Our joinery customers glue up boards, frames and tapered parts, and need a clamp that grips without marking the work.
We want a wooden handscrew clamp: two wooden jaws closed by hand-turned screws.

1. Volume is 5,000 clamps a year.
2. It takes work from thin sheet up to 150 mm between parallel faces, and reaches 115 mm in from the edge of the work.
3. It holds tapered work, up to 10 degrees either way, at an opening of about 80 mm.
4. One person sets it with two hands and no tools. The jaws stay parallel while the opening is changed, by at least 6 mm for each turn of the handles.
5. A hand gives about 3 N·m on one handle. That must press the tips on the work with at least 600 N, with the threads oiled (friction 0.10 to 0.15).
6. It stays set with the hands off, even with waxed threads at a friction of 0.08. This comes before speed.
7. A sideways push of 100 N at the middle of a grip leaves no lasting bend, at any opening.
8. Mass is 1.8 kg at most. To fit our racks, the jaws are no longer than 280 mm and the clamp is no wider than 560 mm across its handles.
9. It also serves as a low vise, lying on either side on the bench. It is then at most 50 mm high, and nothing stands out beyond the sides of the jaws.
10. The clamping faces do not mark finished wood, and dried glue comes off them. Use is indoors, at 30 to 60 percent humidity.

The maker is a general hand-tool firm with woodworking, machining, sheet-metal, forming and finishing shops. Its suppliers cover castings, forgings, mouldings, springs, standard fasteners and heat treatment.

## Design

**What the hand and the work ask for**

The hard needs pull against each other: fast travel, a setting that holds on waxed threads, and low mass. The main load case is 3 N·m on one handle. I take the tip force at a friction of 0.15, and strength at 0.10, where the same hand makes more force. The other load is 100 N across a grip.

**Two screws that let the jaws lean**

| Layout | Result |
|---|---|
| One screw and a fixed guide bar at the heel | The faces stay parallel, so no tapered work |
| Two screws, threaded in one jaw and turning freely in the other | Tapers possible, but one lead a turn: 75 turns for 150 mm at a 2 mm lead |
| Two screws, each with opposite threads in the two jaws | Tapers possible, two leads a turn: chosen |

The handles point in opposite directions. Both spindles are right-hand in one jaw and left-hand in the other, so cranking the clamp round its handles moves both alike and keeps the jaws parallel. To tighten, the user closes the front spindle on the work, then turns the rear one to spread the heels. The jaws rock about the front nuts and the tips press.

**A thread that holds when waxed**

A thread locks while friction exceeds the tangent of its lead angle times cos 15°, for flanks 30° apart.

| Thread | Gap per turn | Locks down to friction | Verdict |
|---|---|---|---|
| Tr11, two starts, 4 mm lead | 8 mm | 0.125 | Creeps when oiled |
| Tr12×3 | 6 mm | 0.088 | Creeps at 0.08 |
| Tr14×3 | 6 mm | 0.075 | Holds, but too heavy with 41 mm nuts |
| Tr11×2 | 4 mm | 0.063 | Chosen for now, 2 mm a turn too slow |

Tr14×3 needs a blank of about 12.25 mm instead of 9.75 mm. Over 607 mm of spindle that adds 0.21 kg, and the nuts must be 3 mm wider to keep their wall. The clamp would come to about 1.87 kg. The slower thread misses need 4, which stays open. Before release the spindles must go to Tr14×3, with the front one 10 mm nearer the tips, to press 3,000 / (2 × 6.15 × tan 13.3°) × 95/127 ≈ 770 N there at a friction of 0.15. The nuts must also be 10 mm shorter, which saves 4 × 32 g and brings the clamp to about 1.74 kg, to be checked by weighing. The thread of the larger front spindle still has to be worked out, and the model doesn't have this change yet.

**Where the spindles sit**

The front spindle is 137 mm from the tip and the rear one 85 mm behind it. At a friction of 0.15 the thread angles add up to 12.5°. The torque is shared by two threads of 4.9 mm mean radius:

- Rear spindle: 3,000 / (2 × 4.9 × tan 12.5°) ≈ 1,380 N, in compression.
- Tips: 1,380 × 85/137 ≈ 855 N.

At a friction of 0.10 these become 1,805 N and 1,120 N, and the front spindle carries their sum, 2,925 N in tension. The jaw is 254 mm long. Going to 280 mm would add 86 g for reach that nobody asked for.

**Nuts that swivel in the wood**

A thread cut straight into the jaw could not tilt. Each spindle instead passes through a steel barrel nut, 19.8 mm across and 41 mm long, in a 20 mm cross bore. The spindle traps it there.

The front nut pulls toward the clamping face and the rear nut pushes toward the back, so I stagger them, 37 mm and 18.5 mm from the face. That leaves 27 mm and 25.5 mm of wood on the loaded sides. Counting only that wood at the front bore, bending is 1,120 × 137 / (32.6 × 27²/6) ≈ 39 MPa. With the nut at mid-height only 17 mm would be left there.

The front nut presses on the wood with up to 2,925 / (19.8 × 26.6) ≈ 5.6 MPa. Hard maple takes about 10 MPa across the grain; white pine, at about 3 MPa, would crush.

The spindles swing in slots that flare 15° each way from the nut. A 10° taper with the tips apart needs about 12.5° at the rear spindle. Across the jaw the slots are 11.4 mm wide for a 10.9 mm spindle, which keeps the tips in line.

**Jaw section and the flat side**

The jaws are 44 mm thick and 54 mm high. The nut ends lie 1.5 mm below each side. The grips are 40 mm at the belly and 39 mm at the butt, and nominally clear the bench by 2 mm. With the jaws shut, the play in the slots lets them sag 0.5 × 226/108 ≈ 1.05 mm, which would carry a 42 mm belly just past the jaw's sides. Toward the tip, where bending falls to nothing, a 30° taper brings the height down to 15 mm and saves about 80 g over both jaws.

**Getting torque from wood into steel**

The spindle is driven 43.5 mm into the handle, and its crests bite 0.2 mm a side. A 3.5 mm coiled spring pin through ferrule, tenon and spindle carries the torque. Its pressure on the wood is about 4.3 MPa (148 N on 9.8 × 3.5 mm each side). A steel ferrule round the tenon keeps it from splitting there. The ferrule is also the stop at full opening, where it meets the back of the jaw.

**Pieces and processes**

| Piece, number a year | Material | Process | What it asks of the shape |
|---|---|---|---|
| Jaw, 10,000 | Maple, oiled | Sawn from planed board, routed, sanded | Rounded slot corners; slots open toward both edges; one jaw shape, turned over for the other side |
| Front and rear spindle, 5,000 each | Steel C45, cold drawn, zinc plated | Blank sized to 9.75 mm, a thread rolled from each end | Plain 4 mm band where the hand changes; end chamfers to below the root |
| Barrel nut, 10,000 of each hand | Steel 11SMnPb30, zinc plated | Turned from bar, cross drilled, tapped | Through thread at mid-length; a ring groove marks the left-hand nut |
| Handle, 10,000 | Maple, lacquered | Turned from dowel in two chuckings | Smooth profile; the cuts meet at the belly |
| Ferrule, 10,000 | Steel DC01, zinc plated | Blanked, drawn, trimmed, pierced | Even 1 mm wall, rounded floor edge |
| Spring pin, 10,000 | Spring steel | Bought, ISO 8750, 3.5 × 32 | A plain drilled hole; no longer than the ferrule is wide |

An 8 µm zinc coat takes up 0.062 mm of the play in pitch diameter on each threaded piece. The spindle is therefore rolled to 9.80 mm and the nut tapped 0.1 mm oversize, which leaves 10.10 − 9.80 − 0.12 ≈ 0.18 mm of play.

**Order of assembly**

1. Press the ferrules on the handles, and push two nuts of one hand into each jaw, countersinks toward the clamping face.
2. Hold both spindles in a jig with their plain bands in line. Screw each, handle end first, through its handle-side nut from the clamping side.
3. Both free ends now touch the opposite nuts together. Wind both in, keeping the bands midway between the jaws.
4. Drive on the handles. They come last because a nut cannot pass the change of hand.
5. Drill through ferrule, tenon and spindle in one stroke, and drive in the pin.

**Check against the brief**

| Need | Verdict |
|---|---|
| 1. 5,000 a year | Processes chosen for it; not costed |
| 2. Opening 150 mm, reach 115 mm | Met: 0 to 168 mm; 131 mm to the front spindle |
| 3. Taper 10° either way | Met: at 79 mm opening, 11.7° with the tips apart and 14.1° with them together |
| 4. Two hands, parallel, 6 mm a turn | Parallel and without tools: met. Speed: **missed**, 4 mm |
| 5. 600 N at the tips | Met: 855 N at a friction of 0.15 |
| 6. Stays set at 0.08 | Met: locks down to 0.063 |
| 7. 100 N across a grip | Met on nominal stress, below |
| 8. 1.8 kg, 280 mm, 560 mm | Met: 1.60 kg, 254 mm, 504 mm at every opening |
| 9. Flat, 50 mm high, nothing beyond the sides | Met: 44 mm high, and with the jaws shut 2 − 1.05 = 0.95 mm is left under the sagging belly |
| 10. No marks, glue comes off, humidity | To be tested |

For need 7 the worst place is the rear spindle at its nut with the jaws shut: 100 N × 187 mm over the 8.4 mm root gives 320 MPa. Clamping at the same time adds 33 MPa (1,805 N on 55 mm²). At the pin hole the lever is 53 mm and the stress at most 312 MPa. Cold-drawn C45 yields at about 500 MPa.

Weak spots still to be settled:

- Nothing guards a spindle against a much harder push, or against being forced on the end of its slot. Either can bend it. Before release the jaws need a tilt stop that spares the spindles, and the buyer must be asked how hard a push to allow for.
- Threads left to run dry, at a friction of 0.30, give only about 500 N at the tips, so an instruction to oil them must go with the clamp.
- The ferrule starts with just 0.1 mm of interference on a dry tenon. The wood should swell and tighten it, and the pin holds it in any case, but its fit over the humidity range has to be tested.

design.py (build123d, millimetres) builds the pieces and their assembly, and ends with product, the parts list, where each made piece names the folder of its shop programs. Its other words: bodies: what moves as one, the first standing still; joins: how the copies of a body hold; joints: a tree, each at 0 in the pose drawn; after: joints that move first; stops: copies that meet at the end of a range; loops: pins that close a linkage; order: each copy with the way it comes from, and how far; show: about six seconds of the product at work; yearly: how many are made in a year; spec: the ratings, loads, sizes and flows of such a product.

FILE: design.py
from functools import cache
from math import ceil, radians, tan

from build123d import *


GAP, OPENING = 79, 168  # between the clamping faces: as it lies, and with the ferrules against the jaws

# Right-hand in the near jaw and left-hand in the far jaw on both spindles, so that cranking
# the clamp round its handles moves both alike, and a clockwise turn of either handle tightens the tips.
THREAD_D = 11
PITCH = 2  # one start, lead angle 3.7 degrees: oiled, it still locks itself down to a friction of 0.06
THREAD_ANGLE = 30  # between the flanks
# Fit: ISO 2903 7H/7e after plating, which allows pitch diameters of 10 to 10.25 in the nut and 9.74 to 9.93 on the spindle.
# The zinc takes 0.06 of pitch diameter on each, and leaves 0.18 of play in the tightest nut.
CREST_D, PITCH_D, ROOT_D = 10.9, 9.8, 8.4  # the spindle as rolled
TAP_OVER = 0.1  # the nut is drilled and tapped so much oversize
ROOT_W = PITCH / 2 - (PITCH_D - ROOT_D) * tan(radians(THREAD_ANGLE / 2))  # the groove's floor
BLANK_D = 9.75  # sized in a die before rolling, so that it holds just the metal of this thread

# Jaws
JAW_L, JAW_H, JAW_T = 254, 54, 44
TIP_H, TAPER_ANGLE = 15, 30
TAPER_L = (JAW_H - TIP_H) / tan(radians(TAPER_ANGLE))
KNEE_R, CORNER_R, EDGE_R = 25, 2, 1  # taper into back, across tip and heel, round both sides
FRONT_X, FRONT_Y = 137, 37  # nut centres, from the tip and from the clamping face
REAR_X, REAR_Y = 222, 18.5
NUT_PLACES = [(FRONT_X, FRONT_Y), (REAR_X, REAR_Y)]
BORE_D = 20
SLOT_W, SLOT_R, SWING = THREAD_D + 0.4, 5, 15  # flared slots in which the spindles swing, and which keep the tips in line

# Barrel nuts
NUT_D, NUT_CHAMFER = BORE_D - 0.2, 0.5
NUT_L = JAW_T - 3  # in a through bore
NUT_MOUTH_D = 14.5  # countersink toward the clamping face, where the spindle is started
MARK_D, MARK_W, MARK_AT = 19, 2, 16  # ring groove that tells a left-hand nut, from its middle

# Ferrules, pins and handles, measured from the ferrule's floor
FERRULE_D, FERRULE_L, FERRULE_R, FERRULE_HOLE = 32, 21, 3, THREAD_D + 0.5
FERRULE_T = 1
PIN_D, PIN_AT = 3.5, 14.5  # one hole, drilled through ferrule, tenon and spindle once they are driven together
PIN_L, PIN_BORE, PIN_GRIP = FERRULE_D, 1.8, 0.04
PIN_TAPER, PIN_END_D = 1, 3.4
TENON_D = FERRULE_D - 2 * FERRULE_T + 0.1  # turned at 6 percent moisture, the driest of a heated room, so that it only swells in the ferrule
TENON_START, TENON_CHAMFER = FERRULE_T + 0.5, 1.5
SOCKET_D, SOCKET_END = THREAD_D - 0.5, 45  # the spindle is driven to the floor of this bore, and its crests bite in
HANDLE_L, BELLY_AT = 114, 88
NECK_D, BELLY_D, BUTT_D = 37.5, 40, 39
NECK_R, BUTT_R = 2, 7

# Spindles, measured from the change of hand
BAND_W, END_CHAMFER = 4, 1.5  # unrolled between the two threads; lead-in at each end
SHOULDER = OPENING / 2 + JAW_H  # to the ferrule
SHANK_END = SHOULDER + SOCKET_END
SPARE = 9  # of each free end beyond its nut's centre when wide open, so that it still fills the nut
FRONT_REACH, REAR_REACH = (OPENING / 2 + y + SPARE for y in (FRONT_Y, REAR_Y))  # both free ends meet their nuts at one gap


def slot_length(rise):
    """Length of a spindle slot at that distance from its nut."""
    return SLOT_W + 2 * abs(rise) * tan(radians(SWING))


def jaw_outline():
    with BuildSketch() as outline:
        Polygon((0, 0), (JAW_L, 0), (JAW_L, JAW_H), (TAPER_L, JAW_H), (0, TIP_H), align=None)
        tip, knee, heel = outline.vertices().group_by(Axis.X)
        fillet(tip + heel, CORNER_R)
        fillet(outline.vertices().sort_by_distance(knee[0])[0], KNEE_R)
    return outline.sketch


def make_jaw():
    with BuildPart() as jaw:
        extrude(jaw_outline(), amount=JAW_T / 2, both=True)
        fillet(jaw.edges().filter_by(Plane.XY), EDGE_R)
        for x, y in NUT_PLACES:
            for mouth in (0, JAW_H):
                for level in (y, mouth):
                    with BuildSketch(Plane.XZ.offset(-level)), Locations((x, 0)):
                        RectangleRounded(slot_length(level - y), SLOT_W, SLOT_R)
                loft(ruled=True, mode=Mode.SUBTRACT)
        with Locations(*NUT_PLACES):
            Hole(BORE_D / 2)
    return jaw.part


def make_nut(left):
    with BuildPart() as nut:
        Cylinder(NUT_D / 2, NUT_L, rotation=(90, 0, 0))
        chamfer(nut.edges().filter_by(GeomType.CIRCLE), NUT_CHAMFER)
        with Locations((0, 0, NUT_D / 2)):
            CounterSinkHole(THREAD_D / 2, NUT_MOUTH_D / 2, counter_sink_angle=90)
        if left:
            with BuildSketch(Plane.XZ.offset(MARK_AT)):
                Circle(BORE_D / 2)
                Circle(MARK_D / 2, mode=Mode.SUBTRACT)
            extrude(amount=MARK_W / 2, both=True, mode=Mode.SUBTRACT)
    return nut.part


@cache
def left_hand_thread():
    """Half a spindle, from the change of hand outward along Z."""
    mouth_d = THREAD_D + 0.2
    mouth_w = ROOT_W + (mouth_d - ROOT_D) * tan(radians(THREAD_ANGLE / 2))
    with BuildPart() as groove:
        with BuildLine() as path:
            Helix(PITCH, PITCH, ROOT_D / 2, lefthand=True)
        with BuildSketch(Plane.XZ):
            Polygon((ROOT_D / 2, -ROOT_W / 2), (mouth_d / 2, -mouth_w / 2), (mouth_d / 2, mouth_w / 2), (ROOT_D / 2, ROOT_W / 2), align=None)
        sweep(path=path.line, is_frenet=True)
    with BuildPart() as thread:
        with BuildSketch(Plane.XZ):
            Polygon((0, BAND_W / 2), (CREST_D / 2, BAND_W / 2), (CREST_D / 2, SHANK_END - END_CHAMFER),
                    (CREST_D / 2 - END_CHAMFER, SHANK_END), (0, SHANK_END), align=None)
        revolve(axis=Axis.Z)
        with Locations(*[(0, 0, n * PITCH - PITCH / 4) for n in range(ceil(SHANK_END / PITCH) + 1)]):
            add(groove.part, mode=Mode.SUBTRACT)
    return thread.part


def make_spindle(reach, left_at_handle):
    thread, r = left_hand_thread(), CREST_D / 2
    with BuildPart() as spindle:
        add(thread, rotation=(0 if left_at_handle else 180, 0, 0))
        mirror(about=Plane.XY)  # the right-hand thread
        Cylinder(BLANK_D / 2, BAND_W)
        with BuildSketch(Plane.XZ):  # the free end, cut to length and chamfered
            Polygon((0, -reach), (0, -SHANK_END - 1), (r + END_CHAMFER, -SHANK_END - 1),
                    (r + END_CHAMFER, 2 * END_CHAMFER - reach), (r - END_CHAMFER, -reach), align=None)
        revolve(axis=Axis.Z, mode=Mode.SUBTRACT)
        with Locations(Plane.XZ * Pos(0, SHOULDER + PIN_AT)):
            Hole(PIN_D / 2)
    return spindle.part


def handle_section():
    tenon = TENON_D / 2
    with BuildSketch(Plane.XZ) as half:
        with BuildLine():
            Polyline((NECK_D / 2, FERRULE_L), (tenon, FERRULE_L), (tenon, TENON_START + TENON_CHAMFER),
                     (tenon - TENON_CHAMFER, TENON_START), (SOCKET_D / 2, TENON_START), (SOCKET_D / 2, SOCKET_END),
                     (0, SOCKET_END), (0, HANDLE_L), (BUTT_D / 2, HANDLE_L))
            grip = ThreePointArc((NECK_D / 2, FERRULE_L), (BELLY_D / 2, BELLY_AT), (BUTT_D / 2, HANDLE_L))
        make_face()
        fillet(half.vertices().sort_by_distance(grip @ 0)[0], NECK_R)
        fillet(half.vertices().sort_by_distance(grip @ 1)[0], BUTT_R)
    return half.sketch


def make_handle():
    with BuildPart() as handle:
        revolve(handle_section(), Axis.Z)
        with Locations(Plane.XZ * Pos(0, PIN_AT)):
            Hole(PIN_D / 2)
    return handle.part


def make_ferrule():
    with BuildPart() as ferrule:
        Cylinder(FERRULE_D / 2, FERRULE_L, align=(Align.CENTER, Align.CENTER, Align.MIN))
        fillet(ferrule.edges().sort_by(Axis.Z)[0], FERRULE_R)
        offset(amount=-FERRULE_T, openings=ferrule.faces().sort_by(Axis.Z)[-1])
        Hole(FERRULE_HOLE / 2)
        with Locations(Plane.XZ * Pos(0, PIN_AT)):
            Hole(PIN_D / 2)
    return ferrule.part


def make_pin():
    bore, r, end = PIN_BORE / 2, (PIN_D + PIN_GRIP) / 2, PIN_L / 2
    with BuildPart() as pin:
        with BuildSketch():
            Polygon((bore, -end), (PIN_END_D / 2, -end), (r, PIN_TAPER - end), (r, end - PIN_TAPER), (PIN_END_D / 2, end), (bore, end), align=None)
        revolve(axis=Axis.Y)
    return pin.part


MID, UP, FAR, NEAR = JAW_T / 2, [0, 0, 1], [0, 1, 0], [0, -1, 0]
FRONT_NEAR, FRONT_FAR = [FRONT_X, -FRONT_Y, MID], [FRONT_X, GAP + FRONT_Y, MID]
REAR_NEAR, REAR_FAR = [REAR_X, -REAR_Y, MID], [REAR_X, GAP + REAR_Y, MID]
TURN = 360 / (2 * PITCH)  # degrees of a spindle for each mm of gap
SHUT, WIDE = GAP * TURN, (GAP - OPENING) * TURN
TILT, OFFSET, SWIVEL = [-11.7, 14.1], [-11.3, 10.7], [-14.9, 14.3]  # degrees from this gap, until the rear spindle meets a slot's end
PINCH_GAP, PINCH_TILT = 30, 13
FRONT_TURN, REAR_TURN = 190, 240
FRONT = Location((FRONT_X, GAP / 2, MID), (-90, 0, FRONT_TURN))
REAR = Location((REAR_X, GAP / 2, MID), (90, 0, REAR_TURN))
SPINDLE_STEEL = {"material": "steel C45", "finish": "zinc steel"}  # cold drawn
NUT_STEEL = {"material": "free-cutting steel 11SMnPb30", "finish": "zinc steel",
             "threads": [{"male": False, "d": THREAD_D, "pitch": PITCH, "from": [0, 0, NUT_D / 2], "to": [0, 0, -NUT_D / 2]}]}
PARALLEL, UNTURNED = {"offset": 0, "tilt": 0}, {"front screw": 0, "rear screw": 0}


def spindle_threads(reach):
    return [{"male": True, "d": THREAD_D, "pitch": PITCH, "from": [0, 0, end], "to": [0, 0, band]}
            for end, band in ((-reach, -BAND_W / 2), (SHANK_END, BAND_W / 2))]


product = {
    "name": "Wooden handscrew clamp",
    "yearly": 5000,
    "pieces": {
        "Jaw": {"folder": "jaw", "material": "maple", "finish": "maple"},
        "Front spindle": {"folder": "front_spindle", **SPINDLE_STEEL, "threads": spindle_threads(FRONT_REACH)},
        "Rear spindle": {"folder": "rear_spindle", **SPINDLE_STEEL, "threads": spindle_threads(REAR_REACH)},
        "Right-hand nut": {"folder": "nut_right", **NUT_STEEL},
        "Left-hand nut": {"folder": "nut_left", **NUT_STEEL},
        "Handle": {"folder": "handle", "material": "maple", "finish": "maple"},
        "Ferrule": {"folder": "ferrule", "material": "steel DC01", "finish": "zinc steel"},
        "Spring pin": {"bought": f"coiled spring pin ISO 8750 {PIN_D}x{PIN_L}", "material": "spring steel", "finish": "blackened steel", "grams": 1.8},
    },
    "bodies": {
        "near jaw": ["Jaw-1"],
        "far jaw": ["Jaw-2"],
        "front near nut": ["Right-hand nut-1"],
        "front far nut": ["Left-hand nut-1"],
        "rear near nut": ["Right-hand nut-2"],
        "rear far nut": ["Left-hand nut-2"],
        "front spindle": ["Front spindle-1", "Handle-1", "Ferrule-1", "Spring pin-1"],
        "rear spindle": ["Rear spindle-1", "Handle-2", "Ferrule-2", "Spring pin-2"],
    },
    "joins": [
        ["Ferrule-1", "Handle-1", "press"], ["Front spindle-1", "Handle-1", "press"],
        ["Ferrule-2", "Handle-2", "press"], ["Rear spindle-1", "Handle-2", "press"],
        *(["Spring pin-1", crossed, "press"] for crossed in ("Handle-1", "Front spindle-1")),
        *(["Spring pin-2", crossed, "press"] for crossed in ("Handle-2", "Rear spindle-1")),
    ],
    # Both spindles cranked together move the jaws in parallel, 4 mm a turn. One alone tilts them, and the hand offsets them.
    "joints": [
        {"name": "offset", "type": "hinge", "on": "near jaw", "moves": "front near nut", "at": FRONT_NEAR, "axis": UP,
         "range": OFFSET, "after": UNTURNED},
        {"name": "front screw", "type": "screw", "on": "front near nut", "moves": "front spindle", "at": FRONT_NEAR, "axis": NEAR,
         "pitch": PITCH, "range": [WIDE, SHUT], "after": PARALLEL},
        {"name": "front far thread", "type": "screw", "on": "front spindle", "moves": "front far nut", "at": FRONT_FAR, "axis": FAR, "pitch": -PITCH},
        {"name": "tilt", "type": "hinge", "on": "front far nut", "moves": "far jaw", "at": FRONT_FAR, "axis": UP,
         "range": TILT, "after": {"offset": 0}},
        {"name": "rear swivel", "type": "hinge", "on": "near jaw", "moves": "rear near nut", "at": REAR_NEAR, "axis": UP,
         "range": SWIVEL, "after": UNTURNED},
        {"name": "rear screw", "type": "screw", "on": "rear near nut", "moves": "rear spindle", "at": REAR_NEAR, "axis": NEAR,
         "pitch": PITCH, "range": [WIDE, SHUT], "after": PARALLEL},
        {"name": "rear far thread", "type": "screw", "on": "rear spindle", "moves": "rear far nut", "at": REAR_FAR, "axis": FAR, "pitch": -PITCH},
    ],
    "loops": [{"between": ["rear far nut", "far jaw"], "at": REAR_FAR, "axis": UP}],
    "stops": [
        {"joint": "front screw", "at": SHUT, "between": ["Jaw-1", "Jaw-2"]},  # the same faces stop the rear screw, through the loop
        {"joint": "front screw", "at": WIDE, "between": ["Ferrule-1", "Jaw-2"]},
        {"joint": "rear screw", "at": WIDE, "between": ["Ferrule-2", "Jaw-1"]},
        *({"joint": "tilt", "at": end, "between": ["Rear spindle-1", "Jaw-2"]} for end in TILT),
        *({"joint": joint, "at": end, "between": ["Rear spindle-1", jaw]}
          for joint, ends in (("offset", OFFSET), ("rear swivel", SWIVEL)) for end, jaw in zip(ends, ("Jaw-1", "Jaw-2"))),
    ],
    "order": [
        {"group": "far half", "steps": [{"put": ["Jaw-2"]}, {"put": ["Left-hand nut-1", "Left-hand nut-2"], "from": UP, "travel": 50}]},
        {"group": "near half", "steps": [{"put": ["Jaw-1"]}, {"put": ["Right-hand nut-1", "Right-hand nut-2"], "from": UP, "travel": 50}]},
        {"put": ["Front spindle-1", "Rear spindle-1"]},  # oiled, in a jig that holds their plain bands in line
        # The next two steps run at once, with the spindles turning. Each handle end is screwed through its nut until that jaw
        # meets the jig's stop; the stops stand equally far from the bands, where both free ends touch their nuts.
        # Both spindles are then wound in together, so that each band stays midway between the jaws.
        {"put": ["@far half"], "from": FAR, "travel": SHANK_END},
        {"put": ["@near half"], "from": NEAR, "travel": SHANK_END},
        {"group": "front grip", "steps": [{"put": ["Handle-1"]}, {"put": ["Ferrule-1"], "from": NEAR, "travel": 30}]},
        {"group": "rear grip", "steps": [{"put": ["Handle-2"]}, {"put": ["Ferrule-2"], "from": FAR, "travel": 30}]},
        {"put": ["@front grip"], "from": FAR, "travel": 60},
        {"put": ["@rear grip"], "from": NEAR, "travel": 60},
        # Each ferrule, tenon and spindle is now drilled through as one, in a vee jig, and pinned before it is let go.
        {"put": ["Spring pin-1"], "from": list(FRONT.y_axis.direction), "travel": 40},
        {"put": ["Spring pin-2"], "from": list(-REAR.y_axis.direction), "travel": 40},
    ],
    "show": [
        {"move": {"front screw": SHUT, **PARALLEL}, "seconds": 2},
        {"move": {"front screw": SHUT - PINCH_GAP * TURN, **PARALLEL}, "seconds": 1},
        {"move": {"front screw": SHUT - PINCH_GAP * TURN, "offset": 0, "tilt": PINCH_TILT}, "seconds": 1},
        {"move": {"front screw": 0, "offset": 8, "tilt": -8}, "seconds": 1.5},
        {"move": {"front screw": 0, **PARALLEL}, "seconds": 0.7},
    ],
    "spec": {
        "size": [JAW_L, 2 * (SHOULDER + HANDLE_L), JAW_T],
        "grams": 1600,
        "loads": [
            {"joint": "front screw", "newton_metres": 3},
            {"joint": "rear screw", "newton_metres": 3},
            {"on": "Jaw-2", "newtons": 900, "way": FAR, "at": [10, GAP, MID]},  # the work's push at the tip at that torque, at a friction of 0.15
            {"on": "Handle-2", "newtons": 100, "way": UP},  # a hand across the grip
        ],
    },
}

if __name__ == "__main__":
    jaw, handle, ferrule, pin = make_jaw(), make_handle(), make_ferrule(), make_pin()
    right_nut, left_nut = make_nut(left=False), make_nut(left=True)
    grips = [spindle * Pos(0, 0, SHOULDER) for spindle in (FRONT, REAR)]
    assembly = Compound(children=[
        Location((0, 0, MID), (180, 0, 0)) * jaw,  # Jaw-1
        Location((0, GAP, MID)) * jaw,  # Jaw-2
        FRONT * make_spindle(FRONT_REACH, left_at_handle=True),  # Front spindle-1
        REAR * make_spindle(REAR_REACH, left_at_handle=False),  # Rear spindle-1
        *[Location(at, (-90, 0, 180)) * right_nut for at in (FRONT_NEAR, REAR_NEAR)],  # Right-hand nut
        *[Location(at, (90, 0, 0)) * left_nut for at in (FRONT_FAR, REAR_FAR)],  # Left-hand nut
        *[grip * handle for grip in grips],  # Handle
        *[grip * ferrule for grip in grips],  # Ferrule
        *[grip * Pos(0, 0, PIN_AT) * pin for grip in grips],  # Spring pin
    ])
